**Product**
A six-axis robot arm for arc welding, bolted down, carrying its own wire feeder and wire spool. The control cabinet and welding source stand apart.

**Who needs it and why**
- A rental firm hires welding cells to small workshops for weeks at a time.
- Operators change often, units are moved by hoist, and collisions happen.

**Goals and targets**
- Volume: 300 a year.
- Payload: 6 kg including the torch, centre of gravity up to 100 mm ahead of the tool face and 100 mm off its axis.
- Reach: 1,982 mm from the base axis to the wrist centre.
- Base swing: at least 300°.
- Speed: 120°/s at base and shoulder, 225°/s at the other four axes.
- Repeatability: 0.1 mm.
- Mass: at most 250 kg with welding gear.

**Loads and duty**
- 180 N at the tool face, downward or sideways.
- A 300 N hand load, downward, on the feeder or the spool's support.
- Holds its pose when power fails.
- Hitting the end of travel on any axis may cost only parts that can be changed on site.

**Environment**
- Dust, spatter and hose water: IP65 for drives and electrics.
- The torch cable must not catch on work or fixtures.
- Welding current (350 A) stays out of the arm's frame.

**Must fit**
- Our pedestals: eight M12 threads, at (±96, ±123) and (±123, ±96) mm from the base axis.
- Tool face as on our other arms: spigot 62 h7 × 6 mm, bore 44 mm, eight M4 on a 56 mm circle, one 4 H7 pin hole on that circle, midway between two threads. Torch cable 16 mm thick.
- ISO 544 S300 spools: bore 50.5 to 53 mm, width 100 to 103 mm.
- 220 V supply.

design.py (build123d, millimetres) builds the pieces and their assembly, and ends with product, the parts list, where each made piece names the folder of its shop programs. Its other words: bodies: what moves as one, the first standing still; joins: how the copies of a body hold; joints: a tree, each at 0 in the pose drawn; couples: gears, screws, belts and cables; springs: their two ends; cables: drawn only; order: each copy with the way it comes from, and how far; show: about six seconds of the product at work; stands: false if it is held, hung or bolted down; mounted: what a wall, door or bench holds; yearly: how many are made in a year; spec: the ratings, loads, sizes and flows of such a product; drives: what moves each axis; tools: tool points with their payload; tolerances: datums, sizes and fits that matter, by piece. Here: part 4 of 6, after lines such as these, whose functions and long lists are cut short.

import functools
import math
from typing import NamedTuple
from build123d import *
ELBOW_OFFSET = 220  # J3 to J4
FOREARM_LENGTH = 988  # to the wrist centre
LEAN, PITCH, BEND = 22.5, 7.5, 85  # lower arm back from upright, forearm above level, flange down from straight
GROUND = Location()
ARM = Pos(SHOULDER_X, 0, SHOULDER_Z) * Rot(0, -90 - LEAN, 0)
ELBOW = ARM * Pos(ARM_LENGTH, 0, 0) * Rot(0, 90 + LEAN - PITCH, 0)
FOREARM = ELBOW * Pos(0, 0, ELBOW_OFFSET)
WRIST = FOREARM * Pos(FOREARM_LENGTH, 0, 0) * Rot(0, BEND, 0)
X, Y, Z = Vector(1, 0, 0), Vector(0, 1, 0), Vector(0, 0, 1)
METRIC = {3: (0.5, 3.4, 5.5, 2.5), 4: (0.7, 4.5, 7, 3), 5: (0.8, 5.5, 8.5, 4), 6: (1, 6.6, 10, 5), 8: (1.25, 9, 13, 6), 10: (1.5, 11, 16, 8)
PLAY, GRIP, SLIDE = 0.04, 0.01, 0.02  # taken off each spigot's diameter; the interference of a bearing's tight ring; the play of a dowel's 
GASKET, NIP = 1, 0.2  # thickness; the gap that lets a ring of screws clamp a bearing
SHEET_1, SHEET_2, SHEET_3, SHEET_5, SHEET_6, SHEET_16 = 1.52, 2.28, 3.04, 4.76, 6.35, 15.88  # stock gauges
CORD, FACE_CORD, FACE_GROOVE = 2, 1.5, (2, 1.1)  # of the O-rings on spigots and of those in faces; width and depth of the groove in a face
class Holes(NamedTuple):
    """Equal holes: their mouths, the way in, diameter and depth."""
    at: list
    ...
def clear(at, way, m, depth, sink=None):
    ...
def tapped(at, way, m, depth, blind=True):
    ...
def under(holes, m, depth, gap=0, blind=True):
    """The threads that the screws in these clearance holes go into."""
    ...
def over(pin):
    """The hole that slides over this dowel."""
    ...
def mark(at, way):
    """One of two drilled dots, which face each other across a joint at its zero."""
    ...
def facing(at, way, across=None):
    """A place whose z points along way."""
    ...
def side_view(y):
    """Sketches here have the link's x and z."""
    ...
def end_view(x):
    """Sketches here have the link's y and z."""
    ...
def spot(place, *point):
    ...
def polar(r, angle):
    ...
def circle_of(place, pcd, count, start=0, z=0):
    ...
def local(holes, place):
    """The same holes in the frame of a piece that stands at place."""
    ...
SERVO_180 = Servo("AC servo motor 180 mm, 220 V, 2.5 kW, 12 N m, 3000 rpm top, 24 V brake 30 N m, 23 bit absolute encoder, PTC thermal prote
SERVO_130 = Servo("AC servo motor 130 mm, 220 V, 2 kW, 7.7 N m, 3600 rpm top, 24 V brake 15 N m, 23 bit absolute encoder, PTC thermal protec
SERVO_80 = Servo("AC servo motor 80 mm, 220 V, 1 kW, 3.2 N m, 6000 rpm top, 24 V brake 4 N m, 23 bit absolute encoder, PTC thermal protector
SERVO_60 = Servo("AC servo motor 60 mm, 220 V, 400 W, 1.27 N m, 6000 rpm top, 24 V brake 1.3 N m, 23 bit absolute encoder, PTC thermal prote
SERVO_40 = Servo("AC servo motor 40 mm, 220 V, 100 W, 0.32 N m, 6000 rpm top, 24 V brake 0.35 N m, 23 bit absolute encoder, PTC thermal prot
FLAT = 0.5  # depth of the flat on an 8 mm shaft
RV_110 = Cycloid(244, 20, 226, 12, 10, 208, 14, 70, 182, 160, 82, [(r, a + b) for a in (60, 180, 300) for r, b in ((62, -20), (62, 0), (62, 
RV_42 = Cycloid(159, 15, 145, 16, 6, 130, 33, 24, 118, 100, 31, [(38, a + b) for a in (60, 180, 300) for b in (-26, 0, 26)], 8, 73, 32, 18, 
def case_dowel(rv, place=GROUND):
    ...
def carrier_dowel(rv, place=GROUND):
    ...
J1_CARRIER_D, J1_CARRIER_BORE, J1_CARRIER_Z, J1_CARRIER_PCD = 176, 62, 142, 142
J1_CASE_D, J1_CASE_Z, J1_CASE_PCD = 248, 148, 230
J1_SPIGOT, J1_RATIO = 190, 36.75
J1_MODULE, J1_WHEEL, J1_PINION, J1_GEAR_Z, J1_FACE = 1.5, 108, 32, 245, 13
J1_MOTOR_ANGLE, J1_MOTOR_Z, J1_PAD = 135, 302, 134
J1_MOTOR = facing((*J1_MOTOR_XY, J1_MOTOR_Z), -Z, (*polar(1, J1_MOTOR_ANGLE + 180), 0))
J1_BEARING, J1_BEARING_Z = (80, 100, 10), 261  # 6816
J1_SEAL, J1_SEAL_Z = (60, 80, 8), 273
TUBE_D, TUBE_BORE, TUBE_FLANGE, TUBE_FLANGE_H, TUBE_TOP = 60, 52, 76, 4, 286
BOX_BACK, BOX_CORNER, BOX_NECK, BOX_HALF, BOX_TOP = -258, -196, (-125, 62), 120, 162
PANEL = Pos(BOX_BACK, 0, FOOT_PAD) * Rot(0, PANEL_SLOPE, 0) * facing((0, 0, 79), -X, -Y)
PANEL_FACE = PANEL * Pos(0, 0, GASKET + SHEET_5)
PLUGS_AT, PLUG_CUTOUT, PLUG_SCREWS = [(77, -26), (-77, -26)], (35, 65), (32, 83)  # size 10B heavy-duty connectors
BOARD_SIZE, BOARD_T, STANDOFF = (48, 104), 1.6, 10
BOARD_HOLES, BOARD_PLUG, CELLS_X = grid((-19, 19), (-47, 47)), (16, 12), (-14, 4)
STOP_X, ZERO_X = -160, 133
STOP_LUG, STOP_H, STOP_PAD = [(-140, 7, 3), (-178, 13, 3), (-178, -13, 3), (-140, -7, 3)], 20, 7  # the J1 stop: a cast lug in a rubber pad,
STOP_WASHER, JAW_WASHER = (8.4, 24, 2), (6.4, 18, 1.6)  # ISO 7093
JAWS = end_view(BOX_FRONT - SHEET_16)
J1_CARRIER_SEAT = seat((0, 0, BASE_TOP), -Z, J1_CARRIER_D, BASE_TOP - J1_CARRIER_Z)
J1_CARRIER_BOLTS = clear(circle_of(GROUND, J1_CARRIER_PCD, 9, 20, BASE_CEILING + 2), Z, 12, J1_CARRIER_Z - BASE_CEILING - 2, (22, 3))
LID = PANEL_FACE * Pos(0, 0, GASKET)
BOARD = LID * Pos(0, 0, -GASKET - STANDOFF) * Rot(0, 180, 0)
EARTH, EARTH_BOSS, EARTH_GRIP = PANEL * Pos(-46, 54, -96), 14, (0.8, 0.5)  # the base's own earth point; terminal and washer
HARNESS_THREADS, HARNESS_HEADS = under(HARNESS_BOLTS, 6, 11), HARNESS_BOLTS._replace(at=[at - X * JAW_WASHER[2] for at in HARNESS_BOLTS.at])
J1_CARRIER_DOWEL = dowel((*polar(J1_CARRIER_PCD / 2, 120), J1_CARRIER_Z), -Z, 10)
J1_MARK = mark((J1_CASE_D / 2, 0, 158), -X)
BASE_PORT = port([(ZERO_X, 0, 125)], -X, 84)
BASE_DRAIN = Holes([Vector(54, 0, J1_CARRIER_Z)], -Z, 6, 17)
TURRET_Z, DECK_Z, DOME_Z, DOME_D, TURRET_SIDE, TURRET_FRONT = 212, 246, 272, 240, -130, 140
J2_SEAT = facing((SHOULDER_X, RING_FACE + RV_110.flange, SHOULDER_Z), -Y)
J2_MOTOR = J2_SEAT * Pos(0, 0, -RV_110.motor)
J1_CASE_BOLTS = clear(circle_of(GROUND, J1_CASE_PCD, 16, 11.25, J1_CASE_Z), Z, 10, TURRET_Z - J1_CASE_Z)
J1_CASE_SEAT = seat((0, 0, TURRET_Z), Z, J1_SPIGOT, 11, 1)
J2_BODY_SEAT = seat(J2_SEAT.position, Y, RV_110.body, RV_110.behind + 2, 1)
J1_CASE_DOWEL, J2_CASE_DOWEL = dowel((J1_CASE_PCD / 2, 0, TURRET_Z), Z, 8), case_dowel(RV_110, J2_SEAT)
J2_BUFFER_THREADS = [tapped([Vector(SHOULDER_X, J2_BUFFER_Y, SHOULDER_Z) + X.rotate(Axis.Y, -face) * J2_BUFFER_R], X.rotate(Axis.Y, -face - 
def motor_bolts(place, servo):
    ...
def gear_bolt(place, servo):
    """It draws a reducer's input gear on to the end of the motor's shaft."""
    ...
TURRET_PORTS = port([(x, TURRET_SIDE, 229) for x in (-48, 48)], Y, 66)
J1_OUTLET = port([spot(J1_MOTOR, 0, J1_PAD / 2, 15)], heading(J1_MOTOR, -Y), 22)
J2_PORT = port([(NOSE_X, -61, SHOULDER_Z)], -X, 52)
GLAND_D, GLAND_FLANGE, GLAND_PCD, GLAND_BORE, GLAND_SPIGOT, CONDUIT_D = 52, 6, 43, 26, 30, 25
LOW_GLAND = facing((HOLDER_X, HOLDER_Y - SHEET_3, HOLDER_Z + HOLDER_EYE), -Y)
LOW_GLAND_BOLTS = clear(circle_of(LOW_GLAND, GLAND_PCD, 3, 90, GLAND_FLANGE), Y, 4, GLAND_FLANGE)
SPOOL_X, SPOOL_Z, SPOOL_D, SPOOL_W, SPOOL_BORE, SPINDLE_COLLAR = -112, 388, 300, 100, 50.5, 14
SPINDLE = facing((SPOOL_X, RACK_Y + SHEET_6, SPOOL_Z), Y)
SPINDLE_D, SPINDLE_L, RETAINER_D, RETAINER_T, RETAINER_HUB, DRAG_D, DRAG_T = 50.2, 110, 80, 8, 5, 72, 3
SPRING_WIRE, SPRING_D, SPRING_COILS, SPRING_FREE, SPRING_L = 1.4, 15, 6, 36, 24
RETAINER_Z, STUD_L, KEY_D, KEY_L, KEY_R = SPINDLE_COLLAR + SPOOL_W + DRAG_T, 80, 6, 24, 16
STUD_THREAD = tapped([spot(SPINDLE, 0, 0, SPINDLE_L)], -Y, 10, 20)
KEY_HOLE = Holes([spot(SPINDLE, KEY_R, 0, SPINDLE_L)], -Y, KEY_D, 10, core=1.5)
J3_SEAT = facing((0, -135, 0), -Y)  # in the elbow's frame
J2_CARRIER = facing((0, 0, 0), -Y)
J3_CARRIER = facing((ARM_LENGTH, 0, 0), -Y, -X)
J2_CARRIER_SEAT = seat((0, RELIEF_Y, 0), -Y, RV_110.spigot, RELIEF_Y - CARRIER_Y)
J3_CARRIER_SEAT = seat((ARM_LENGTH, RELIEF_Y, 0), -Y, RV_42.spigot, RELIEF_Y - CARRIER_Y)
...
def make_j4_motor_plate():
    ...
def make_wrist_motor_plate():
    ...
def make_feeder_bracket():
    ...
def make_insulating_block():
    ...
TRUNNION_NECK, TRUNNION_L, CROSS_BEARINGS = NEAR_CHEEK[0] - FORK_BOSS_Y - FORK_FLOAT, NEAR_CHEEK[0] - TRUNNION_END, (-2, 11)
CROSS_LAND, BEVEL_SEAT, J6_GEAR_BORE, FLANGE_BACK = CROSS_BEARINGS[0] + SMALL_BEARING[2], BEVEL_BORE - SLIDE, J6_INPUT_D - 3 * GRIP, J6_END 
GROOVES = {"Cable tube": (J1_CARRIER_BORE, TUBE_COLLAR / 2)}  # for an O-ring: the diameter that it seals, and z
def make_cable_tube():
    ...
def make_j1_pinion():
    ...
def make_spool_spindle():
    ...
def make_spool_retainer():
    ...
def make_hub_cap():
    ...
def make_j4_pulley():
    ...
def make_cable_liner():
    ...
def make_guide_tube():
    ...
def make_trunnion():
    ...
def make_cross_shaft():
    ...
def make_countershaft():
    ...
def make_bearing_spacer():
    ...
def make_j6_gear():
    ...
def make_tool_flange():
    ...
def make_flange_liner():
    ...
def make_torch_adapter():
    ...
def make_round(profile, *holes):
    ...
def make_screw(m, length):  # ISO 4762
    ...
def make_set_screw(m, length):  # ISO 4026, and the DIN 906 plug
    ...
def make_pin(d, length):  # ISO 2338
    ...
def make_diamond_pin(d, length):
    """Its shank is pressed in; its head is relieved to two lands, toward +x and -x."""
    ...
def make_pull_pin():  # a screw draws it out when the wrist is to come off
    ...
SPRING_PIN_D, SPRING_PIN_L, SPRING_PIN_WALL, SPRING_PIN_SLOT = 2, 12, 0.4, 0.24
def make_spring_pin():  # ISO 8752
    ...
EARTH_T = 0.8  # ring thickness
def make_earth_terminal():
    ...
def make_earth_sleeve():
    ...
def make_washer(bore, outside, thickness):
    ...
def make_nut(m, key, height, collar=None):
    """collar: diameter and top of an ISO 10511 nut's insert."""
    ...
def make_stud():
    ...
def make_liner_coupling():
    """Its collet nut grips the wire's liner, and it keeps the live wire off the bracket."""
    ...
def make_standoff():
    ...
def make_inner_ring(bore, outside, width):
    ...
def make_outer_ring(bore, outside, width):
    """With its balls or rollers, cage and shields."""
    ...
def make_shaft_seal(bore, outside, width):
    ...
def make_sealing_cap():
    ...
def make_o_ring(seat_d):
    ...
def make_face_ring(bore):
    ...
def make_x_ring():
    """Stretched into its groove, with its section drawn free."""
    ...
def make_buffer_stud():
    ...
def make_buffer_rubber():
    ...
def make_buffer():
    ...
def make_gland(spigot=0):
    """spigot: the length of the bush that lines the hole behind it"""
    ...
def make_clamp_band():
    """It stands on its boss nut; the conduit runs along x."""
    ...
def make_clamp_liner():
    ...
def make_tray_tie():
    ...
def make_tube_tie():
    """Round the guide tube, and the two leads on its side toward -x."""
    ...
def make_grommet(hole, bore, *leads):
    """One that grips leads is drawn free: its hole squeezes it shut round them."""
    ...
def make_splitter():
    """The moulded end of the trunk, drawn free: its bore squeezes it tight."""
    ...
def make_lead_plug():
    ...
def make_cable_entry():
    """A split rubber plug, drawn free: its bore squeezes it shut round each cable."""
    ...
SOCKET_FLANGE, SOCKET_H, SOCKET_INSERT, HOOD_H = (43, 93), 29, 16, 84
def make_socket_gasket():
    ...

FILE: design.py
@functools.cache
def make_connector_socket():
    with BuildPart() as socket:
        extrude(outline(oblong(*SOCKET_FLANGE, 5)), 5, Z)
        extrude(outline(oblong(43, 73, 5)), SOCKET_H, Z)
        extrude(outline(oblong(PLUG_CUTOUT[0] - 1, PLUG_CUTOUT[1] - 1, 2)), SOCKET_INSERT, -Z)  # the insert with its crimp contacts
        add([block(xs, (-30, 30), (14, SOCKET_H + 14)) for xs in ((-25, -21.5), (21.5, 25))])  # locking levers
        with Locations(Plane.XY.offset(5)):
            with GridLocations(*PLUG_SCREWS, 2, 2):
                Hole(METRIC[4][1] / 2, 5)
    return socket.part


@functools.cache
def make_connector_hood():
    with BuildPart() as hood:
        loft([outline(oblong(w, h, 5), Pos(0, 0, z)) for w, h, z in ((42.6, 73, SOCKET_H), (42.6, 73, SOCKET_H + 16), (38, 56, SOCKET_H + HOOD_H))], ruled=True)
        add(rod((0, 0, SOCKET_H + HOOD_H), -Z, 25, 14), mode=Mode.SUBTRACT)  # the controller's cable enters here
    return hood.part


# ================================================================ servo motors
def motor_section(m, z, less=0):
    """Square, with room in the corners for the screws and their key."""
    with BuildSketch(mode=Mode.PRIVATE) as section:
        RectangleRounded(m.side - less, m.side - less, 1)
        room = METRIC[m.screw][2] / 2 + 1
        step = 2 * (polar(m.pcd / 2, 45)[0] - room) + m.side
        with GridLocations(step, step, 2, 2):
            RectangleRounded(m.side, m.side, room, mode=Mode.SUBTRACT)
    return Pos(0, 0, z) * section.sketch.face()


def rotor_profile(m, gap):
    shaft, core, tail = m.shaft + gap, m.side / 2 + 8 * gap, m.shaft / 2 + gap
    front, back, end = -m.flange - 4 + 4 * gap, -m.stator + 6 - 4 * gap, -m.stator - m.brake - m.cap / 2 - 4 * gap
    return [(0, end), (tail, end), (tail, back), (core, back), (core, front), (shaft, front), (shaft, m.shaft_l, 0.5), (0, m.shaft_l)]


def power_plug(m):
    """Where the lead ends: on the terminal box of a large motor, at the plug of a small one."""
    if m.side > 100:
        return Vector(25, m.side / 2 + 14, -0.58 * m.stator)
    if m.side == 60:
        return Vector(0, m.side / 2 + 5, -m.stator)
    return Vector(15, m.side / 2 + 9, -0.5 * m.stator) if m.side > 60 else Vector(0, 0, -m.stator - m.brake - m.cap - 4)


def encoder_plug(m):
    return Vector(11, m.cap_d / 2 + 13, -m.stator - m.brake - m.cap / 2)


@functools.cache
def make_servo_case(m):
    half, plug = m.side / 2, power_plug(m)
    with BuildPart() as case:
        extrude(outline(oblong(m.side, m.side, 0)), m.flange, -Z)
        Cylinder(m.pcd / 2 + 1.3 * m.screw, 2 * m.flange, mode=Mode.INTERSECT)
        extrude(motor_section(m, -m.flange), m.stator - m.flange, -Z)
        groove = ring_groove(m.pilot, m.pilot_h / 2) if m.side > 60 else []
        revolve(half_section([(0, 0), (m.pilot - PLAY, 0), *groove, (m.pilot - PLAY, m.pilot_h, 0.5), (0, m.pilot_h)]), Axis.Z)
        if m.side > 100:
            add([Rot(0, 0, a) * block((half - 2.5, half), (y - 1.5, y + 1.5), (-m.stator, -m.flange - 6)) for a in range(0, 360, 90) for y in range(-round(0.28 * m.side), round(0.28 * m.side), 8)], mode=Mode.SUBTRACT)  # cooling ribs
            extrude(outline(oblong(2 * plug.X, 50, 5, 0, plug.Z), side_view(half - 3)), 31, Y)  # terminal box
            add(barrel(facing((0, half + 62, plug.Z), -Y), [(0, 0), (32, 0, 2), (32, 20), (26, 20), (26, 36), (0, 36)]))
            add(rod((-17, half + 42, plug.Z + 15), -Y, 14, 16))  # the brake's plug
        elif m.side > 60:
            add(block((-plug.X, plug.X), (half, half + 18), (plug.Z - 12, plug.Z + 12)))
        elif m.side == 60:
            add(block((-10, 10), (half, half + 10), (plug.Z, plug.Z + 24)))
        revolve(half_section(rotor_profile(m, 0.1)), Axis.Z, mode=Mode.SUBTRACT)
        add(drills(motor_bolts(GROUND, m)), mode=Mode.SUBTRACT)
    return case.part


def key_top(m):
    return m.shaft / 2 + m.key[1] - m.key[3]


def end_threads(m):
    return [under(gear_bolt(GROUND, m), m.end, 2 * m.end)] if m.end else []


@functools.cache
def make_servo_rotor(m):
    with BuildPart() as rotor:
        revolve(half_section(rotor_profile(m, 0)), Axis.Z)
        if m.end:
            add(drills(*end_threads(m)), mode=Mode.SUBTRACT)
        if m.key:
            width, height, length, _ = m.key
            with BuildSketch(Plane.YZ.offset(key_top(m))):
                with Locations((0, m.shaft_l - 3 - length / 2)):
                    SlotOverall(length, width - 0.02, 90)
            extrude(amount=-height)
        else:
            add(block((m.shaft / 2 - FLAT, m.shaft), (-m.shaft, m.shaft), (m.pilot_h + 1, m.shaft_l)), mode=Mode.SUBTRACT)
    return rotor.part


@functools.cache
def make_servo_brake(m):
    with BuildPart() as brake:
        extrude(motor_section(m, -m.stator, m.side / 40), m.brake, -Z)
        revolve(half_section(rotor_profile(m, 0.1)), Axis.Z, mode=Mode.SUBTRACT)
    return brake.part


@functools.cache
def make_servo_encoder(m):
    front = -m.stator - m.brake
    with BuildPart() as encoder:
        revolve(half_section([(0, front - m.cap), (m.cap_d, front - m.cap, m.cap_d / 20), (m.cap_d, front), (0, front)]), Axis.Z)
        if m.side > 60:
            extrude(outline(oblong(2 * encoder_plug(m).X, min(22, m.cap - 4), 4, 0, encoder_plug(m).Z), side_view(m.cap_d / 2 + 24)), 28, -Y)
        elif m.side < 60:
            add(block((-8, 8), (-6, 6), (front - m.cap - 8, front - m.cap)))
        revolve(half_section(rotor_profile(m, 0.1)), Axis.Z, mode=Mode.SUBTRACT)
    return encoder.part


# ================================================================ reducers
# Each has the outside of its size class, and the screw circles that its maker is asked for; the insides are left out
GAP = 0.4  # between the parts of a unit that turn on each other
J1_RING_Z, J1_STEM, J1_STEM_Z = TURRET_Z + 5.5, 80, 196
J1_CARRIER_THREADS = under(J1_CARRIER_BOLTS, 12, 26)


def make_j1_case():
    bore = J1_CARRIER_D + 2 * GAP
    return make_round([(bore, J1_CASE_Z), (J1_CASE_D, J1_CASE_Z, 0.5), (J1_CASE_D, TURRET_Z, 1), (J1_SPIGOT - PLAY, TURRET_Z), *ring_groove(J1_SPIGOT, J1_RING_Z), (J1_SPIGOT - PLAY, TURRET_Z + 10, 1), (bore, TURRET_Z + 10)],
                      J1_CASE_BOLTS, over(J1_CASE_DOWEL), J1_MARK)


def make_j1_carrier():
    bore, stem, top = J1_CARRIER_BORE, J1_STEM + 2 * GAP, TURRET_Z + 8
    return make_round([(bore, J1_CARRIER_Z, 1), (J1_CARRIER_D - PLAY, J1_CARRIER_Z, 1), (J1_CARRIER_D - PLAY, top, 1), (stem, top), (stem, J1_STEM_Z - GAP), (bore, J1_STEM_Z - GAP)],
                      J1_CARRIER_THREADS, over(J1_CARRIER_DOWEL), BASE_DRAIN._replace(way=Z, depth=top - J1_CARRIER_Z))


def make_j1_centre_gear():
    bore, journal, top = TUBE_D + 4, J1_BEARING[0] + GRIP, J1_BEARING_Z + J1_BEARING[2]
    with BuildPart() as gear:
        extrude(gear_face(J1_MODULE, J1_WHEEL, J1_GEAR_Z, 0.08), J1_FACE, Z)
        revolve(half_section([(0, J1_STEM_Z), (J1_STEM, J1_STEM_Z), (J1_STEM, J1_GEAR_Z + 2), (87, J1_GEAR_Z + 2), (87, J1_BEARING_Z), (journal, J1_BEARING_Z), (journal, top, 1), (0, top)]), Axis.Z)
        add(rod((0, 0, J1_STEM_Z), Z, bore, top - J1_STEM_Z), mode=Mode.SUBTRACT)
    return gear.part


def carrier_threads(rv):
    return tapped([Vector(*polar(*p), rv.face) for p in rv.out], -Z, rv.out_screw, 2.1 * rv.out_screw)


def input_profile(rv, m, gap):
    start, end = m.pilot_h + 3 - rv.motor - gap, m.shaft_l + 6 - rv.motor + gap
    return [(0, start), (rv.hub + 2 * gap, start), (rv.hub + 2 * gap, end), (rv.stem + 2 * gap, end), (rv.stem + 2 * gap, rv.face - 12 + gap), (0, rv.face - 12 + gap)]


def make_cycloid_case(rv):
    bore, spigot = rv.carrier - 6 + 2 * GAP, rv.body - PLAY
    profile = [(bore, -rv.behind), (spigot, -rv.behind, 1), *ring_groove(rv.body, -7), (spigot, 0), (rv.flange_d, 0, 0.5), (rv.flange_d, rv.flange, 0.5), (rv.body, rv.flange), (rv.body, rv.ahead, 1), (bore, rv.ahead)]
    return make_round(profile, clear(circle_of(GROUND, rv.pcd, rv.count, 180 / rv.count, rv.flange), -Z, rv.screw, rv.flange), over(case_dowel(rv)), mark((0, rv.flange_d / 2, rv.flange / 2), -Y))


def make_cycloid_carrier(rv, m):
    with BuildPart() as carrier:
        revolve(half_section([(0, 2 - rv.behind), (rv.carrier - 6, 2 - rv.behind), (rv.carrier - 6, rv.ahead + GAP), (rv.carrier, rv.ahead + GAP), (rv.carrier, rv.face - 4.5),
                              (rv.spigot - PLAY, rv.face - 4.5), (rv.spigot - PLAY, rv.face, 1), (0, rv.face)]), Axis.Z)
        revolve(half_section(input_profile(rv, m, GAP)), Axis.Z, mode=Mode.SUBTRACT)
        add(drills(carrier_threads(rv), over(carrier_dowel(rv)), Holes([Vector(rv.grease, 0, rv.face)], -Z, BASE_DRAIN.d, rv.face + rv.behind)), mode=Mode.SUBTRACT)
    return carrier.part


def keyed_bore(m, zs):
    return [rod((0, 0, zs[0]), Z, m.shaft + 0.02, zs[1] - zs[0]), block((0, key_top(m) + 0.3), (-m.key[0] / 2, m.key[0] / 2), zs)]


def make_input_gear(rv, m):
    with BuildPart() as gear:
        revolve(half_section(input_profile(rv, m, 0)), Axis.Z)
        add(keyed_bore(m, (-rv.motor, m.shaft_l - rv.motor)), mode=Mode.SUBTRACT)
        add(drills(gear_bolt(Pos(0, 0, -rv.motor), m)), mode=Mode.SUBTRACT)
    return gear.part


J4_FRONT, J4_WAVE = J4_LENGTH - J4_FLANGE, 58
J4_BODY_THREADS, J4_INPUT_THREADS, LINER_THREADS = local(under(J4_BODY_BOLTS, 5, 12), J4), local(under(J4_PULLEY_BOLTS, 4, 7.5, blind=False), facing(J4.position, X, J4_LINE)), local(under(LINER_BOLTS, 3, 7), J4_UNIT)


def make_j4_body():
    return make_round([(J4_WAVE + 2 * GAP, 0), *face_groove(J4_BODY_RING, 0, 1), (J4_BODY - PLAY, 0, 0.8), (J4_BODY - PLAY, J4_FRONT - GAP), (J4_WAVE + 2 * GAP, J4_FRONT - GAP)], J4_BODY_THREADS, local(over(J4_BODY_DOWEL), J4))


def make_j4_output():
    profile = [(J4_WAVE + 2 * GAP, J4_FRONT), (J4_FLANGE_D - PLAY, J4_FRONT, 0.5), (J4_FLANGE_D - PLAY, J4_LENGTH, 0.5), *face_groove(J4_FLANGE_RING, J4_LENGTH, -1)[::-1],
               (LINER_D + 0.2, J4_LENGTH), (LINER_D + 0.2, J4_LENGTH - 5), (J4_WAVE + 2 * GAP, J4_LENGTH - 5)]
    return make_round(profile, *within(J4_UNIT, J4_FLANGE_BOLTS, over(J4_FLANGE_DOWEL)), LINER_THREADS)


def make_j4_input():
    end = J4_LENGTH - 5 - GAP
    return make_round([(J4_BORE, -J4_INPUT), (J4_INPUT_D - PLAY, -J4_INPUT, 0.5), (J4_INPUT_D - PLAY, -GAP), (J4_WAVE, -GAP), (J4_WAVE, end), (J4_BORE, end)], J4_INPUT_THREADS)


J5_SHAFT_END, J5_WAVE = J5_Y - FAR_BELT_Y - PULLEY_W / 2, 7
J5_CASE_THREADS, J5_OUTPUT_THREADS = local(under(J5_CASE_BOLTS, 4, 9), J5), local(under(J5_OUTPUT_BOLTS, 5, 7.5), side_view(J5_Y))


def make_j5_case():
    pilot, bore = J5_Y - FAR_PAD + 0.5, J5_OUTPUT_D + 2 * GAP
    return make_round([(8.1, pilot), (J5_PILOT - PLAY, pilot, 0.5), (J5_PILOT - PLAY, 0), *face_groove(J5_RING, 0, 1), (J5_CASE_D, 0, 0.5), (J5_CASE_D, J5_CASE - 6, 1), (J5_CASE_D - 12, J5_CASE - 6), (J5_CASE_D - 12, J5_CASE, 1),
                       (bore, J5_CASE), (bore, J5_WAVE), (48, J5_WAVE), (48, -GAP), (8.1, -GAP)], J5_CASE_THREADS)


def make_j5_output():
    return make_round([(0, J5_WAVE + GAP), (J5_OUTPUT_D, J5_WAVE + GAP), (J5_OUTPUT_D, J5_LENGTH, 0.5), (J5_DOWEL.d, J5_LENGTH, 0.3), (J5_DOWEL.d, J5_LENGTH - 8), (0, J5_LENGTH - 8)], J5_OUTPUT_THREADS)


def make_j5_input():
    with BuildPart() as shaft:
        revolve(half_section([(0, J5_SHAFT_END), (8, J5_SHAFT_END, 0.5), (8, 0), (48 - 2 * GAP, 0), (48 - 2 * GAP, J5_WAVE), (0, J5_WAVE)]), Axis.Z)
        add(block((4 - FLAT, 8), (-8, 8), (J5_SHAFT_END, J5_SHAFT_END + PULLEY_W + 1)), mode=Mode.SUBTRACT)
    return shaft.part


J6_WAVE, J6_WEB_X, J6_OUTPUT_THREADS = 50, 94, local(under(FLANGE_BOLTS, 3, 8), J6)


def make_j6_case():
    wave, output, lip = J6_WAVE + 2 * GAP, FLANGE_SEAL[0] + 2 * GAP, J6_END - FLANGE_SEAL[2]
    profile = [(wave, J6_PILOT_X), (J6_PILOT - PLAY, J6_PILOT_X, 0.5), (J6_PILOT - PLAY, BLOCK_FACE), (J6_CASE_D, BLOCK_FACE, 0.5), (J6_CASE_D, J6_CASE_X, 1), (J6_STEP_D, J6_CASE_X), (J6_STEP_D, J6_END, 0.5),
               (FLANGE_SEAL[1], J6_END, 0.5), (FLANGE_SEAL[1], lip), (output, lip), (output, J6_OUTPUT_X - GAP), (wave, J6_OUTPUT_X - GAP)]
    return make_round(profile, *within(J6, J6_CASE_BOLTS, mark((J6_END - 2, 0, J6_STEP_D / 2), -Z)))


def make_j6_output():
    wave, bore = J6_WAVE + 2 * GAP, LINER_SEAL[0] + PLAY
    profile = [(wave, J6_OUTPUT_X), (FLANGE_SEAL[0], J6_OUTPUT_X), (FLANGE_SEAL[0], FLANGE_BACK), (FLANGE_SPIGOT - PLAY, FLANGE_BACK), (FLANGE_SPIGOT - PLAY, J6_END, 0.3), (BUSH_COLLAR, J6_END),
               (BUSH_COLLAR, FLANGE_BACK), (bore, FLANGE_BACK, 0.5), (bore, J6_WEB_X + GAP), (wave, J6_WEB_X + GAP)]
    return make_round(profile, J6_OUTPUT_THREADS, local(over(FLANGE_DOWEL), J6))


def make_j6_input():
    return make_round([(J6_BORE, J6_GEAR_X), (J6_INPUT_D, J6_GEAR_X, 0.5), (J6_INPUT_D, J6_GEAR_X + J6_FACE), (J6_WAVE, J6_GEAR_X + J6_FACE), (J6_WAVE, J6_WEB_X), (J6_BORE, J6_WEB_X)])


# ================================================================ belts, pulleys and bevel gears
def pitch_r(pitch, teeth):
    return pitch * teeth / (2 * math.pi)


def make_belt(belt):
    """The large pulley turns about z, the small one lies on -x."""
    land, back, height, groove = HTD[belt.pitch]
    large, small = pitch_r(belt.pitch, belt.large), pitch_r(belt.pitch, belt.small)
    wrap = math.pi / 2 + math.asin((large - small) / belt.centres)
    run, loop = belt.centres * math.sin(wrap), belt.pitch * belt.teeth

    def at(s, out):
        s = (s + loop / 2) % loop - loop / 2
        straight = min(max(abs(s) - large * wrap, 0), run)
        turn = min(abs(s) / large, wrap) + max(abs(s) - large * wrap - run, 0) / small
        share = straight / run
        r = large + (small - large) * share + out
        return Vector(r * math.cos(turn) - belt.centres * share, math.copysign(r * math.sin(turn), s), -BELT_W / 2)

    inside, half = [], 0.85 * groove
    for s in range(0, loop, belt.pitch):
        inside += [Edge.make_three_point_arc(at(s - half, 0.03 - land), at(s, -land - height), at(s + half, 0.03 - land)), Edge.make_line(at(s + half, 0.03 - land), at(s + belt.pitch - half, 0.03 - land))]
    a, b = large * wrap, large * wrap + run
    outside = [Edge.make_three_point_arc(at(-a, back), at(0, back), at(a, back)), Edge.make_line(at(a, back), at(b, back)),
               Edge.make_three_point_arc(at(b, back), at(loop / 2, back), at(-b, back)), Edge.make_line(at(-b, back), at(-a, back))]
    with BuildPart() as band:
        extrude(Face(Wire(outside), [Wire(inside)]), BELT_W, Z)
    return band.part


def pulley_screw(pitch, teeth):
    """Its set screw: the thread, and how far the tip lies from the axis. Small pulleys have it in a hub."""
    hub, keyed = teeth < 30, pitch == 5
    outside = (30 if keyed else 18) / 2 if hub else pitch_r(pitch, teeth)
    tip = key_top(SERVO_60) if keyed else 4 - FLAT
    return tapped([Vector(outside, 0, hub * (PULLEY_W + PULLEY_HUB) / 2)], -X, 4 if keyed else 3 if hub else 5, outside - tip, False), tip


@functools.cache
def make_pulley(pitch, teeth):
    rim, side, thread = 2 * pitch_r(pitch, teeth) + pitch + 1, PULLEY_W / 2, pulley_screw(pitch, teeth)[0]
    with BuildPart() as pulley:
        extrude(pulley_face(pitch, teeth, -side), PULLEY_W, Z)
        add([rod((0, 0, s * side), Z * -s, rim, PULLEY_RIM) for s in (-1, 1)])
        add(rod((0, 0, side), Z, 2 * thread.at[0].X, PULLEY_HUB) if thread.at[0].Z else rod((0, 0, -side), -Z, 10.4, 1))
        add(keyed_bore(SERVO_60, (-20, 20)) if pitch == 5 else rod((0, 0, -20), Z, 8.02, 40), mode=Mode.SUBTRACT)
        add(drills(thread), mode=Mode.SUBTRACT)
    return pulley.part


def make_bevel_gear(end, pin, pin_angle):
    """Straight teeth of module 1 on a cone of 45 degrees, one on +x; the apex is the origin."""
    cone, heel, across = math.pi / 4, BEVEL_TEETH / math.sqrt(2), Vector(polar(1, pin_angle))
    virtual, toe = BEVEL_TEETH / math.cos(cone), 1 - BEVEL_FACE / heel
    back = lambda h, share=1: (2 * share * (heel * math.sin(cone) + h * math.cos(cone)), share * (heel * math.cos(cone) - h * math.sin(cone)))
    side = [(back(h)[0] / 2 / back(h)[1], math.degrees(flank(1, virtual, virtual / 2 + h, BACKLASH)) / math.cos(cone)) for h in (-1.25, -0.5, 0, 0.5, 1)]
    star = [polar(r, 360 * k / BEVEL_TEETH + s * a) for k in range(BEVEL_TEETH) for s in (-1, 1) for r, a in side[::-s]]
    with BuildPart() as gear:
        loft([Face(Wire.make_polygon([(x * z, y * z, z) for x, y in star])) for z in (2, heel + 2)], ruled=True)
        revolve(half_section([back(-1.6, toe), back(1.2, toe), back(1.2), back(-1.6), (0, back(-1.6)[1]), (0, back(-1.6, toe)[1])]), Axis.Z, mode=Mode.INTERSECT)
        add(rod((0, 0, end), -Z, BEVEL_HUB, end - back(-1.3)[1]))
        add(rod((0, 0, 0), Z, BEVEL_BORE, end), mode=Mode.SUBTRACT)
        add(rod(Z * pin - across * BEVEL_HUB, across, SPRING_PIN_D, 2 * BEVEL_HUB), mode=Mode.SUBTRACT)
    return gear.part


def make_bevel_pinion():
    return make_bevel_gear(CROSS_SHOULDER, CROSS_PIN, BEND - J6_SLANT)


def make_bevel_wheel():
    return make_bevel_gear(COUNTER_X, COUNTER_PIN, -180 / BEVEL_TEETH)


# ================================================================ welding equipment
OUTLET_X, INLET_X = 95, -168
FEEDER_INLETS = [(-122, 10, 22), (-95, 8, 16), (-62, 20, 18)]  # x, diameter and length of the current stud, the gas nipple and the control socket


def make_wire_feeder():
    motor = facing((FEEDER_X, 0, FEEDER_AXIS_Z), -Y)
    with BuildPart() as feeder:
        add(barrel(motor, [(0, 10), (120, 10, 3), (120, 70), (146, 70, 3), (146, 88, 4), (128, 88), (124, 98, 2), (48, 98), (46, 106, 2), (26, 106), (24, 114, 2), (0, 114)]))  # pancake motor and gear case
        add([rod(spot(motor, x, 0, 96), -Y, 21, 11, 19) for x in (-35, 38)])  # brush caps
        add(barrel(facing(spot(motor, 6, 70, 76), Z), [(0, 0), (9, 0), (9, 9), (15, 9), (15, 14), (0, 14)]))
        add(barrel(motor, [(0, -4), (124, -4, 3), (124, 12, 2), (0, 12)]))
        extrude(outline(oblong(126, 44, 8, -81, 222), side_view(16)), 28, -Y)  # drive rolls
        add([rod((x, 16, 222), Y, d, length) for x, d, length in FEEDER_INLETS])
        add(block((-168, -10), (-66, -18), (FEEDER_Z, FEEDER_Z + FEEDER_FOOT)))
        add(block((-134, -44), (-62, -22), (FEEDER_Z + 2, FEEDER_AXIS_Z - 20)))
        add(barrel(facing((-27, 4, 244), Z), [(0, 0), (9, 0), (9, 26), (16, 30), (18, 62, 1.5), (0, 62)]))  # pressure knob
        add(barrel(facing((0, 0, ELBOW_OFFSET), X), [(0, INLET_X), (14, INLET_X, 1), (14, -140), (26, -140), (26, 36), (33, 36, 1), (33, 50, 1), (29, 50), (29, OUTLET_X, 1), (0, OUTLET_X)]))  # wire inlet and torch socket
        add(drills(FEEDER_BOLTS), mode=Mode.SUBTRACT)
    return feeder.part


SPOOL_CHEEK, SPOOL_CORE, WIRE_D = 5, 200, 284


def make_wire_spool():
    inner = SPOOL_W - SPOOL_CHEEK
    return make_round([(SPOOL_BORE, 0), (SPOOL_D, 0, 1), (SPOOL_D, SPOOL_CHEEK), (SPOOL_CORE, SPOOL_CHEEK), (SPOOL_CORE, inner), (SPOOL_D, inner), (SPOOL_D, SPOOL_W, 1), (SPOOL_BORE, SPOOL_W)])


def make_welding_wire():
    inner = SPOOL_W - SPOOL_CHEEK
    return make_round([(SPOOL_CORE, SPOOL_CHEEK), (WIRE_D, SPOOL_CHEEK), (WIRE_D, inner), (SPOOL_CORE, inner)])


NECK_D, NECK_WAY = 13, X.rotate(Axis.Y, NECK_ANGLE)
TORCH_SOCKET, TORCH_TIP = ADAPTER_END + 20, X * NECK_KNEE + NECK_WAY * (NECK_LENGTH + NOZZLE)


def make_torch_mount():
    profile = [(24, ADAPTER_END), (101, ADAPTER_END, 1), (100, 150, 1.5), (93, 150), (93, 152), (97, 152), (96, 158), (93, 158), (93, 160), (95, 160), (94, 168), (62, 196), (60, 210, 2), (45, 212),
               (45, 242), (25, TORCH_NOSE), (NECK_D, TORCH_NOSE), (NECK_D, TORCH_NOSE - 25), (0, TORCH_NOSE - 25), (0, TORCH_SOCKET), (24, TORCH_SOCKET)]
    return make_round(profile, local(TORCH_BOLTS, J6))


def make_torch_neck():
    knee = X * NECK_KNEE
    with BuildPart() as neck:
        with BuildLine() as path:
            FilletPolyline(X * (TORCH_NOSE - 25), knee, knee + NECK_WAY * NECK_LENGTH, radius=80)
        sweep(Face(Wire.make_circle(NECK_D / 2, Plane.YZ.offset(TORCH_NOSE - 25))), path.line)
        add(barrel(facing(TORCH_TIP, -NECK_WAY), [(0, 2), (6, 2), (6, 14), (13, 14), (13, 0), (17, 0), (18, 10), (18, NOZZLE), (NECK_D + 1, NOZZLE + 12), (0, NOZZLE + 12)]))  # gas nozzle and contact tip
    return neck.part


# ================================================================ assembly
def seats(name):
    link, holes, _, _ = SCREWS[name]
    return [link * facing(p, -holes.way) for p in holes.at]


def screw(name):
    return make_screw(*SCREWS[name][2:])


def set_screw_at(thread, tip, length):
    """A set screw in a radial thread, with its tip this far from the axis."""
    return facing((tip + length, 0, thread.at[0].Z), X)


def on_line(x, z, y, way, line):
    return FOREARM * facing((x, y, z), way, line)

# motors: where the case stands, which motor it is, how its shaft is turned
MOTORS = {
    "J1": (J1_MOTOR, SERVO_130, J1_MOTOR), "J2": (J2_MOTOR, SERVO_180, J2_MOTOR), "J3": (ELBOW * J3_MOTOR, SERVO_80, ELBOW * J3_MOTOR),
    "J4": (ELBOW * J4_MOTOR, SERVO_60, ELBOW * facing(J4_MOTOR.position, -X, J4_LINE)),
    "J5": (FOREARM * J5_MOTOR, SERVO_40, on_line(*J5_MOTOR_AT, FAR_PAD, Y, J5_LINE)), "J6": (FOREARM * J6_MOTOR, SERVO_40, on_line(*J6_MOTOR_AT, NEAR_PAD, -Y, J6_LINE)),
}
# bought pulleys: place, pitch, teeth
PULLEYS = {
    "J4 motor": (ELBOW * facing((J4_BELT_X, J4_MOTOR_YZ.X, J4_MOTOR_YZ.Y), X, J4_LINE), J4_BELT.pitch, J4_BELT.small),
    "J5 motor": (on_line(*J5_MOTOR_AT, FAR_BELT_Y, -Y, J5_LINE), J5_BELT.pitch, J5_BELT.small),
    "J5 input": (on_line(FOREARM_LENGTH, 0, FAR_BELT_Y, Y, J5_LINE), J5_BELT.pitch, J5_BELT.large),
    "J6 motor": (on_line(*J6_MOTOR_AT, NEAR_BELT_Y, -Y, J6_LINE), J6_BELT.pitch, J6_BELT.small),
    "Cross shaft": (on_line(FOREARM_LENGTH, 0, NEAR_BELT_Y, -Y, J6_LINE), J6_BELT.pitch, J6_BELT.large),
}
PULLEY_SCREW_L, PINION_SCREW_L, SPACER_SCREW_L, TUBE_SCREW_L = 5, 6, 6, 10
PORTS = [(GROUND, BASE_PORT), (GROUND, TURRET_PORTS), (GROUND, J2_PORT), (ARM, ARM_PORTS[0]), (ARM, ARM_PORTS[1]), (ELBOW, J3_DRAIN), (GROUND, J1_OUTLET)]
SOCKETS = [PANEL_FACE * Pos(*at, GASKET) for at in PLUGS_AT]
TRUNNION_BEARINGS = [WRIST * TRUNNION * Pos(0, 0, z) for z in CROSS_BEARINGS]
COUNTER_BEARINGS = [WRIST * COUNTER * Pos(0, 0, x) for x in (COUNTER_X, COUNTER_SHOULDER - SMALL_BEARING[2])]
J1_BEARING_AT, FORK_BEARING_AT = Pos(0, 0, J1_BEARING_Z), FOREARM * facing(FORK_BEARING_SEAT.at[0] + Y * FORK_FLOAT, Y)
J2_BUFFERS = [facing(thread.at[0], -thread.way, Y) for thread in J2_BUFFER_THREADS]
# A pilot centres each reducer and the torch adapter, and a diamond pin only clocks it: the pin is pressed in with its lands across the line to the axis.
# dowels: link, hole, a seat on the pilot's axis, the piece that holds it
DOWELS = {
    "J1 carrier": (GROUND, J1_CARRIER_DOWEL, J1_CARRIER_SEAT, "Base"), "J1 case": (GROUND, J1_CASE_DOWEL, J1_CASE_SEAT, "Turret"),
    "J2 case": (GROUND, J2_CASE_DOWEL, J2_BODY_SEAT, "Turret"), "J2 carrier": (ARM, J2_CARRIER_DOWEL, J2_CARRIER_SEAT, "Lower arm"),
    "J3 carrier": (ARM, J3_CARRIER_DOWEL, J3_CARRIER_SEAT, "Lower arm"), "J3 case": (ELBOW, J3_CASE_DOWEL, J3_BODY_SEAT, "Elbow housing"),
    "J4 body": (ELBOW, J4_BODY_DOWEL, J4_SEAT, "Elbow housing"), "J4 flange": (FOREARM, J4_FLANGE_DOWEL, ROOT_SEAT, "Forearm"),
    "J6 output": (WRIST, FLANGE_DOWEL, J6_SEAT, "Tool flange"), "Tool": (WRIST, TOOL_DOWEL, J6_SEAT, "Torch adapter"),
}


def dowel_in(name):
    link, hole, pilot, _ = DOWELS[name]
    across = hole.way.cross(hole.at[0] - pilot.at[0])
    return link * facing(hole.at[0] - hole.way * hole.d, hole.way, across) * make_diamond_pin(hole.d, hole.d + hole.depth)


if __name__ == "__main__":
    assembly = Compound(children=[
        # base
        GROUND * make_base(),  # Base-1
        Pos(0, 0, J1_CARRIER_Z) * make_cable_tube(),  # Cable tube-1
        Pos(0, 0, J1_CARRIER_Z + GROOVES["Cable tube"][1]) * make_o_ring(J1_CARRIER_BORE),  # Tube O-ring-1
        HATCH * Pos(0, 0, SHEET_2) * make_hatch_gasket(),  # Hatch gasket-1
        HATCH * make_hatch(),  # Hatch-1
        PANEL * make_connector_gasket(),  # Connector gasket-1
        CONNECTOR_PLATE * make_connector_plate(),  # Connector plate-1
        *[place * make_socket_gasket() for place in SOCKETS],  # Socket gasket
        SOCKETS[0] * make_connector_socket(),  # Connector socket-1
        SOCKETS[0] * make_connector_hood(),  # Connector hood-1
        SOCKETS[1] * make_connector_socket(),  # Signal socket-1
        SOCKETS[1] * make_connector_hood(),  # Signal hood-1
        LID * Pos(0, 0, -GASKET) * make_lid_gasket(),  # Lid gasket-1
        LID * make_battery_lid(),  # Battery lid-1
        *[LID * Pos(x, y, -GASKET - STANDOFF) * make_standoff() for x, y in BOARD_HOLES],  # Standoff
        BOARD * make_battery_board(),  # Battery board-1
        EARTH * make_earth_terminal(),  # Earth terminal-1
        EARTH * make_earth_sleeve(),  # Earth sleeve-1
        EARTH * Pos(0, 0, EARTH_T) * make_washer(5.3, 10, EARTH_GRIP[1]),  # Earth washer-1
        JAWS * make_fixed_jaw(),  # Fixed jaw-1
        JAWS * make_loose_jaw(),  # Loose jaw-1
        *[facing(at, X) * make_washer(*JAW_WASHER) for at in HARNESS_HEADS.at],  # Jaw washer
        ZERO_PLATE * make_zero_plate(),  # Zero plate-1
        Pos(0, 0, BOX_TOP) * make_stop_pad(),  # Stop pad-1
        Pos(STOP_X, 0, BOX_TOP + STOP_H) * make_washer(*STOP_WASHER),  # Stop washer-1
        *[link * facing(p, -holes.way) * make_set_screw(10, 8) for link, holes in PORTS for p in holes.at],  # Grease plug
        # J1 and the turret
        GROUND * make_j1_carrier(),  # J1 reducer carrier-1
        GROUND * make_j1_case(),  # J1 reducer case-1
        Rot(0, 0, J1_MOTOR_ANGLE + 180 / J1_WHEEL) * make_j1_centre_gear(),  # J1 centre gear-1
        Pos(0, 0, J1_RING_Z) * make_o_ring(J1_SPIGOT),  # J1 reducer O-ring-1
        J1_BEARING_AT * make_inner_ring(*J1_BEARING),  # J1 bearing inner ring-1
        J1_BEARING_AT * make_outer_ring(*J1_BEARING),  # J1 bearing outer ring-1
        Pos(0, 0, J1_SEAL_Z) * make_shaft_seal(*J1_SEAL),  # J1 shaft seal-1
        GROUND * make_turret(),  # Turret-1
        Pos(0, 0, J1_MOTOR_Z) * make_cable_entry(),  # Cable entry-1
        PINION * make_j1_pinion(),  # J1 pinion-1
        PINION * set_screw_at(HOLES["J1 pinion"][0], key_top(SERVO_130), PINION_SCREW_L) * make_set_screw(6, PINION_SCREW_L),  # Pinion set screw-1
        DOG * make_stop_dog(),  # Stop dog-1
        HOLDER * make_conduit_holder(),  # Conduit holder-1
        LOW_GLAND * make_gland(6),  # Low gland-1
        *[facing(p + Y * (GLAND_FLANGE + SHEET_3), Y) * make_nut(4, 7, 3.2, (6.6, 5)) for p in LOW_GLAND_BOLTS.at],  # Gland nut
        RACK * make_spool_bracket(),  # Spool bracket-1
        GUIDE * make_liner_coupling(),  # Liner coupling-1
        GUIDE * Pos(0, 0, -SHEET_6 - 6) * make_nut(12, 18, 6),  # Coupling nut-1
        SPINDLE * make_spool_spindle(),  # Spool spindle-1
        SPOOL * make_wire_spool(),  # Wire spool-1
        SPOOL * make_welding_wire(),  # Welding wire-1
        RETAINER * Pos(0, 0, -DRAG_T) * make_drag_ring(),  # Drag ring-1
        RETAINER * make_spool_retainer(),  # Spool retainer-1
        SPINDLE * Pos(KEY_R, 0, SPINDLE_L - KEY_HOLE.depth) * make_pin(KEY_D, KEY_L),  # Retainer pin-1
        SPINDLE * Pos(0, 0, SPINDLE_L - STUD_THREAD.depth + STUD_L) * make_stud(),  # Brake stud-1
        SPRING * make_brake_spring(),  # Brake spring-1
        SPRING * Pos(0, 0, SPRING_L) * make_washer(10.5, 20, 2),  # Brake washer-1
        SPRING * Pos(0, 0, SPRING_L + 2) * make_nut(10, 16, 8.4, (15, 11.4)),  # Brake nut-1
        # J2 and the lower arm
        J2_SEAT * make_cycloid_case(RV_110),  # J2 reducer case-1
        ARM * J2_CARRIER * Pos(0, 0, -J2_SEAT.position.Y) * make_cycloid_carrier(RV_110, SERVO_180),  # J2 reducer carrier-1
        J2_SEAT * make_input_gear(RV_110, SERVO_180),  # J2 input gear-1
        J2_SEAT * Pos(0, 0, -7) * make_o_ring(RV_110.body),  # J2 reducer O-ring-1
        *[place * make_buffer_stud() for place in J2_BUFFERS],  # J2 buffer stud
        *[place * make_buffer_rubber() for place in J2_BUFFERS],  # J2 buffer
        ARM * make_lower_arm(),  # Lower arm-1
        *[ARM * place * make_clamp_band() for place in (LOW_CLAMP, TOP_CLAMP)],  # Conduit clamp
        *[ARM * place * make_clamp_liner() for place in (LOW_CLAMP, TOP_CLAMP)],  # Clamp liner
        ARM * HUB_COVER * make_hub_cover(),  # Hub cover-1
        ARM * HUB_CAP * make_hub_cap(),  # Hub cap-1
        # J3 and the elbow
        ELBOW * J3_SEAT * make_cycloid_case(RV_42),  # J3 reducer case-1
        ARM * J3_CARRIER * Pos(0, 0, -J3_FACE) * make_cycloid_carrier(RV_42, SERVO_80),  # J3 reducer carrier-1
        ELBOW * J3_SEAT * make_input_gear(RV_42, SERVO_80),  # J3 input gear-1
        ELBOW * J3_SEAT * Pos(0, 0, -7) * make_o_ring(RV_42.body),  # J3 reducer O-ring-1
        ELBOW * make_elbow_housing(),  # Elbow housing-1
        ELBOW * facing((BUFFER_AT[0], J3_FACE, BUFFER_AT[1]), -Y) * make_buffer(),  # Buffer-1
        ELBOW * TOP_GLAND * make_gland(),  # Top gland-1
        ELBOW * TOP_GLAND * make_splitter(),  # Harness splitter-1
        ELBOW * TRAY * make_lead_tray(),  # Lead tray-1
        ELBOW * TRAY_TIE * make_tray_tie(),  # Tray tie-1
        *[ELBOW * place * make_lead_plug() for place in LEAD_PLUGS],  # Lead plug
        ELBOW * side_view(ACCESS_Y) * make_access_gasket(),  # Access gasket-1
        ELBOW * ACCESS_COVER * make_access_cover(),  # Access cover-1
        ELBOW * ELBOW_LID * Pos(0, 0, -GASKET) * make_elbow_gasket(),  # Elbow gasket-1
        ELBOW * ELBOW_LID * make_elbow_cover(),  # Elbow cover-1
        ELBOW * ELBOW_LID * facing(TUBE_SEAL_SEAT.at[0] - Z * TUBE_SEAL[2], Z) * make_shaft_seal(*TUBE_SEAL),  # Tube seal-1
        ELBOW * ELBOW_LID * Pos(*J3_ENTRY_HOLE.at[0]) * make_grommet(J3_ENTRY_HOLE, 0, *J3_LEADS),  # J3 cable entry-1
        ELBOW * BRACKET * make_feeder_bracket(),  # Feeder bracket-1
        ELBOW * BLOCK * make_insulating_block(),  # Insulating block-1
        ELBOW * make_wire_feeder(),  # Wire feeder-1
        # J4 and the forearm
        ELBOW * J4 * make_j4_body(),  # J4 reducer body-1
        FOREARM * J4_UNIT * make_j4_output(),  # J4 reducer output-1
        ELBOW * facing(J4.position, X, J4_LINE) * make_j4_input(),  # J4 reducer input-1
        ELBOW * J4 * Pos(0, 0, FACE_GROOVE[1] / 2) * make_face_ring(J4_BODY_RING),  # J4 body O-ring-1
        FOREARM * LINER * Pos(0, 0, -FACE_GROOVE[1] / 2) * make_face_ring(J4_FLANGE_RING),  # J4 flange O-ring-1
        FOREARM * end_view(MOUTH_GROOVE_X) * make_x_ring(),  # Mouth seal-1
        ELBOW * J4_PULLEY * make_j4_pulley(),  # J4 pulley-1
        ELBOW * J4_PULLEY * Pos(0, 0, J4_PULLEY_FACE / 2) * make_belt(J4_BELT),  # J4 belt-1
        ELBOW * J4_PLATE * make_j4_motor_plate(),  # J4 motor plate-1
        FOREARM * LINER * make_cable_liner(),  # Cable liner-1
        FOREARM * end_view(0) * make_guide_tube(),  # Guide tube-1
        FOREARM * LINER * facing(LINER_SCREW.at[0] + LINER_SCREW.way * ((LINER_HUB - GUIDE_TUBE_D) / 2 - TUBE_SCREW_L), -LINER_SCREW.way, Z) * make_set_screw(5, TUBE_SCREW_L),  # Tube set screw-1
        FOREARM * end_view(TUBE_TIE_X) * Rot(0, 0, LEAD_ANGLE + 180) * make_tube_tie(),  # Tube tie-1
        FOREARM * facing(GROMMET_HOLE.at[0], X) * make_grommet(GROMMET_HOLE, 28),  # Grommet-1
        FOREARM * make_forearm(),  # Forearm-1
        FOREARM * ROOT_COVER * Pos(0, 0, SHEET_2) * make_root_gasket(),  # Root gasket-1
        FOREARM * ROOT_COVER * make_root_cover(),  # Root cover-1
        *[FOREARM * side_view(y) * make_forearm_gasket() for y in (-FORK_HALF, FORK_HALF + GASKET)],  # Forearm gasket
        FOREARM * NEAR_COVER * make_near_cover(),  # Near cover-1
        FOREARM * FAR_COVER * make_far_cover(),  # Far cover-1
        *[FOREARM * place * make_wrist_motor_plate() for place in (J5_PLATE, J6_PLATE)],  # Wrist motor plate
        # J5 and the wrist
        PULLEYS["J5 input"][0] * make_belt(J5_BELT),  # J5 belt-1
        FOREARM * J5 * make_j5_case(),  # J5 reducer case-1
        FOREARM * J5 * Pos(0, 0, FACE_GROOVE[1] / 2) * make_face_ring(J5_RING),  # J5 reducer O-ring-1
        WRIST * side_view(J5_Y) * make_j5_output(),  # J5 reducer output-1
        on_line(FOREARM_LENGTH, 0, J5_Y, -Y, J5_LINE) * make_j5_input(),  # J5 reducer input-1
        WRIST * make_wrist_housing(),  # Wrist housing-1
        WRIST * facing((0, J5_Y - J5_LENGTH + 8, 0), -Y) * make_pull_pin(),  # J5 dowel-1
        WRIST * KEEPER * make_dowel_keeper(),  # Dowel keeper-1
        WRIST * side_view(NEAR_CHEEK[1]) * make_sealing_cap(),  # Sealing cap-1
        FOREARM * facing(FORK_SEAL_SEAT.at[0], Y) * make_shaft_seal(*FORK_SEAL),  # Fork seal-1
        FORK_BEARING_AT * make_inner_ring(*FORK_BEARING),  # Fork bearing inner ring-1
        FORK_BEARING_AT * make_outer_ring(*FORK_BEARING),  # Fork bearing outer ring-1
        WRIST * TRUNNION * make_trunnion(),  # Trunnion-1
        # J6 and the tool
        PULLEYS["Cross shaft"][0] * make_belt(J6_BELT),  # J6 belt-1
        *[place * make_inner_ring(*SMALL_BEARING) for place in TRUNNION_BEARINGS],  # Small bearing inner ring
        *[place * make_outer_ring(*SMALL_BEARING) for place in TRUNNION_BEARINGS],  # Small bearing outer ring
        WRIST * TRUNNION * Pos(0, 0, CROSS_LAND + 0.5) * make_shaft_seal(*CROSS_SEAL),  # Cross shaft seal-1
        FOREARM * CROSS * make_cross_shaft(),  # Cross shaft-1
        WRIST * side_view(COUNTER_Y) * make_bevel_pinion(),  # Bevel pinion-1
        FOREARM * CROSS * facing((SPRING_PIN_L / 2, 0, CROSS_PIN), X) * make_spring_pin(),  # Pinion pin-1
        WRIST * COUNTER * make_countershaft(),  # Countershaft-1
        WRIST * COUNTER * Rot(0, 0, 180 + 180 / BEVEL_TEETH) * make_bevel_wheel(),  # Bevel wheel-1
        WRIST * COUNTER * facing((SPRING_PIN_L / 2, 0, COUNTER_PIN), X) * make_spring_pin(),  # Wheel pin-1
        *[place * make_inner_ring(*SMALL_BEARING) for place in COUNTER_BEARINGS],  # Countershaft bearing inner ring
        *[place * make_outer_ring(*SMALL_BEARING) for place in COUNTER_BEARINGS],  # Countershaft bearing outer ring
        WRIST * SPACER * make_bearing_spacer(),  # Bearing spacer-1

        WRIST * Pos(SPACER_THREAD.at[0].X, COUNTER_Y, (SMALL_BEARING[1] - PLAY) / 2 + SPACER_SCREW_L) * make_set_screw(5, SPACER_SCREW_L),  # Spacer set screw-1
        *[WRIST * facing(holes.at[0] + holes.way * 0.5, -holes.way) * make_set_screw(6, 6) for holes in WRIST_PORTS],  # Wrist plug
        WRIST * J6 * Pos(0, 0, J6_GEAR_X - 1) * Rot(180, 0, 0) * make_shaft_seal(*LINER_SEAL),  # Liner seal-1
        WRIST * J6 * make_j6_gear(),  # J6 gear-1
        WRIST * J6 * make_j6_input(),  # J6 reducer input-1
        WRIST * J6 * make_j6_case(),  # J6 reducer case-1
        WRIST * J6 * make_j6_output(),  # J6 reducer output-1
        WRIST * J6 * Pos(0, 0, J6_END - FLANGE_SEAL[2]) * make_shaft_seal(*FLANGE_SEAL),  # Flange seal-1
        WRIST * J6 * make_tool_flange(),  # Tool flange-1
        dowel_in("Tool"),  # Tool dowel-1
        WRIST * J6 * make_flange_liner(),  # Flange liner-1
        WRIST * J6 * make_torch_adapter(),  # Torch adapter-1
        WRIST * J6 * make_torch_mount(),  # Torch mount-1
        WRIST * make_torch_neck(),  # Torch neck-1
        # motors
        MOTORS["J1"][0] * make_servo_case(SERVO_130),  # J1 motor stator-1
        MOTORS["J1"][2] * make_servo_rotor(SERVO_130),  # J1 motor rotor-1
        MOTORS["J1"][0] * make_servo_brake(SERVO_130),  # J1 motor brake-1
        MOTORS["J1"][0] * make_servo_encoder(SERVO_130),  # J1 motor encoder-1
        MOTORS["J1"][0] * Pos(0, 0, SERVO_130.pilot_h / 2) * make_o_ring(SERVO_130.pilot),  # J1 motor O-ring-1
        MOTORS["J2"][0] * make_servo_case(SERVO_180),  # J2 motor stator-1
        MOTORS["J2"][2] * make_servo_rotor(SERVO_180),  # J2 motor rotor-1
        MOTORS["J2"][0] * make_servo_brake(SERVO_180),  # J2 motor brake-1
        MOTORS["J2"][0] * make_servo_encoder(SERVO_180),  # J2 motor encoder-1
        MOTORS["J2"][0] * Pos(0, 0, SERVO_180.pilot_h / 2) * make_o_ring(SERVO_180.pilot),  # J2 motor O-ring-1
        MOTORS["J3"][0] * make_servo_case(SERVO_80),  # J3 motor stator-1
        MOTORS["J3"][2] * make_servo_rotor(SERVO_80),  # J3 motor rotor-1
        MOTORS["J3"][0] * make_servo_brake(SERVO_80),  # J3 motor brake-1
        MOTORS["J3"][0] * make_servo_encoder(SERVO_80),  # J3 motor encoder-1
        MOTORS["J3"][0] * Pos(0, 0, SERVO_80.pilot_h / 2) * make_o_ring(SERVO_80.pilot),  # J3 motor O-ring-1
        MOTORS["J4"][0] * make_servo_case(SERVO_60),  # J4 motor stator-1
        MOTORS["J4"][2] * make_servo_rotor(SERVO_60),  # J4 motor rotor-1
        MOTORS["J4"][0] * make_servo_brake(SERVO_60),  # J4 motor brake-1
        MOTORS["J4"][0] * make_servo_encoder(SERVO_60),  # J4 motor encoder-1
        MOTORS["J5"][0] * make_servo_case(SERVO_40),  # J5 motor stator-1
        MOTORS["J5"][2] * make_servo_rotor(SERVO_40),  # J5 motor rotor-1
        MOTORS["J5"][0] * make_servo_brake(SERVO_40),  # J5 motor brake-1
        MOTORS["J5"][0] * make_servo_encoder(SERVO_40),  # J5 motor encoder-1
        MOTORS["J6"][0] * make_servo_case(SERVO_40),  # J6 motor stator-1
        MOTORS["J6"][2] * make_servo_rotor(SERVO_40),  # J6 motor rotor-1
        MOTORS["J6"][0] * make_servo_brake(SERVO_40),  # J6 motor brake-1
        MOTORS["J6"][0] * make_servo_encoder(SERVO_40),  # J6 motor encoder-1
        # pulleys
        PULLEYS["J4 motor"][0] * make_pulley(*PULLEYS["J4 motor"][1:]),  # J4 motor pulley-1
        PULLEYS["J4 motor"][0] * set_screw_at(*pulley_screw(*PULLEYS["J4 motor"][1:]), PULLEY_SCREW_L) * make_set_screw(4, PULLEY_SCREW_L),  # J4 motor set screw-1
        PULLEYS["J5 motor"][0] * make_pulley(*PULLEYS["J5 motor"][1:]),  # J5 motor pulley-1
        PULLEYS["J5 motor"][0] * set_screw_at(*pulley_screw(*PULLEYS["J5 motor"][1:]), PULLEY_SCREW_L) * make_set_screw(3, PULLEY_SCREW_L),  # J5 motor set screw-1
        PULLEYS["J5 input"][0] * make_pulley(*PULLEYS["J5 input"][1:]),  # J5 input pulley-1
        PULLEYS["J5 input"][0] * set_screw_at(*pulley_screw(*PULLEYS["J5 input"][1:]), PULLEY_SCREW_L) * make_set_screw(5, PULLEY_SCREW_L),  # J5 input set screw-1
        PULLEYS["J6 motor"][0] * make_pulley(*PULLEYS["J6 motor"][1:]),  # J6 motor pulley-1
        PULLEYS["J6 motor"][0] * set_screw_at(*pulley_screw(*PULLEYS["J6 motor"][1:]), PULLEY_SCREW_L) * make_set_screw(5, PULLEY_SCREW_L),  # J6 motor set screw-1
        PULLEYS["Cross shaft"][0] * make_pulley(*PULLEYS["Cross shaft"][1:]),  # Cross shaft pulley-1
        PULLEYS["Cross shaft"][0] * set_screw_at(*pulley_screw(*PULLEYS["Cross shaft"][1:]), PULLEY_SCREW_L) * make_set_screw(5, PULLEY_SCREW_L),  # Cross shaft set screw-1
        # dowels
        dowel_in("J1 carrier"),  # J1 carrier dowel-1
        dowel_in("J1 case"),  # J1 case dowel-1
        dowel_in("J2 case"),  # J2 case dowel-1
        dowel_in("J2 carrier"),  # J2 carrier dowel-1
        dowel_in("J3 carrier"),  # J3 carrier dowel-1
        dowel_in("J3 case"),  # J3 case dowel-1
        dowel_in("J4 body"),  # J4 body dowel-1
        dowel_in("J4 flange"),  # J4 flange dowel-1
        dowel_in("J6 output"),  # J6 output dowel-1
        # screws
        *[place * screw("J1 carrier screw") for place in seats("J1 carrier screw")],  # J1 carrier screw
        *[place * screw("Hatch screw") for place in seats("Hatch screw")],  # Hatch screw
        *[place * screw("Connector plate screw") for place in seats("Connector plate screw")],  # Connector plate screw
        *[place * screw("Connector screw") for place in seats("Connector screw")],  # Connector screw
        *[place * screw("Lid screw") for place in seats("Lid screw")],  # Lid screw
        *[place * screw("Standoff screw") for place in seats("Standoff screw")],  # Standoff screw
        *[place * screw("Board screw") for place in seats("Board screw")],  # Board screw
        *[place * screw("J1 buffer screw") for place in seats("J1 buffer screw")],  # J1 buffer screw
        *[place * screw("Zero plate screw") for place in seats("Zero plate screw")],  # Zero plate screw
        *[place * screw("Earth screw") for place in seats("Earth screw")],  # Earth screw
        *[place * screw("Jaw screw") for place in seats("Jaw screw")],  # Jaw screw
        *[place * screw("Harness clamp screw") for place in seats("Harness clamp screw")],  # Harness clamp screw
        *[place * screw("J1 case screw") for place in seats("J1 case screw")],  # J1 case screw
        *[place * screw("J1 motor screw") for place in seats("J1 motor screw")],  # J1 motor screw
        *[place * screw("J2 case screw") for place in seats("J2 case screw")],  # J2 case screw
        *[place * screw("J2 motor screw") for place in seats("J2 motor screw")],  # J2 motor screw
        *[place * screw("J2 gear screw") for place in seats("J2 gear screw")],  # J2 gear screw
        *[place * screw("Dog screw") for place in seats("Dog screw")],  # Dog screw
        *[place * screw("Holder screw") for place in seats("Holder screw")],  # Holder screw
        *[place * screw("Spool bracket screw") for place in seats("Spool bracket screw")],  # Spool bracket screw
        *[place * screw("Low gland screw") for place in seats("Low gland screw")],  # Low gland screw
        *[place * screw("Spindle screw") for place in seats("Spindle screw")],  # Spindle screw
        *[place * screw("J2 carrier screw") for place in seats("J2 carrier screw")],  # J2 carrier screw
        *[place * screw("J3 carrier screw") for place in seats("J3 carrier screw")],  # J3 carrier screw
        *[place * screw("Hub screw") for place in seats("Hub screw")],  # Hub screw
        *[place * screw("Low clamp screw") for place in seats("Low clamp screw")],  # Low clamp screw
        *[place * screw("Top clamp screw") for place in seats("Top clamp screw")],  # Top clamp screw
        *[place * screw("J3 case screw") for place in seats("J3 case screw")],  # J3 case screw
        *[place * screw("J3 motor screw") for place in seats("J3 motor screw")],  # J3 motor screw
        *[place * screw("J3 gear screw") for place in seats("J3 gear screw")],  # J3 gear screw
        *[place * screw("J3 buffer screw") for place in seats("J3 buffer screw")],  # J3 buffer screw
        *[place * screw("Top gland screw") for place in seats("Top gland screw")],  # Top gland screw
        *[place * screw("Access screw") for place in seats("Access screw")],  # Access screw
        *[place * screw("Elbow cover screw") for place in seats("Elbow cover screw")],  # Elbow cover screw
        *[place * screw("J4 body screw") for place in seats("J4 body screw")],  # J4 body screw
        *[place * screw("J4 motor screw") for place in seats("J4 motor screw")],  # J4 motor screw
        *[place * screw("J4 plate screw") for place in seats("J4 plate screw")],  # J4 plate screw
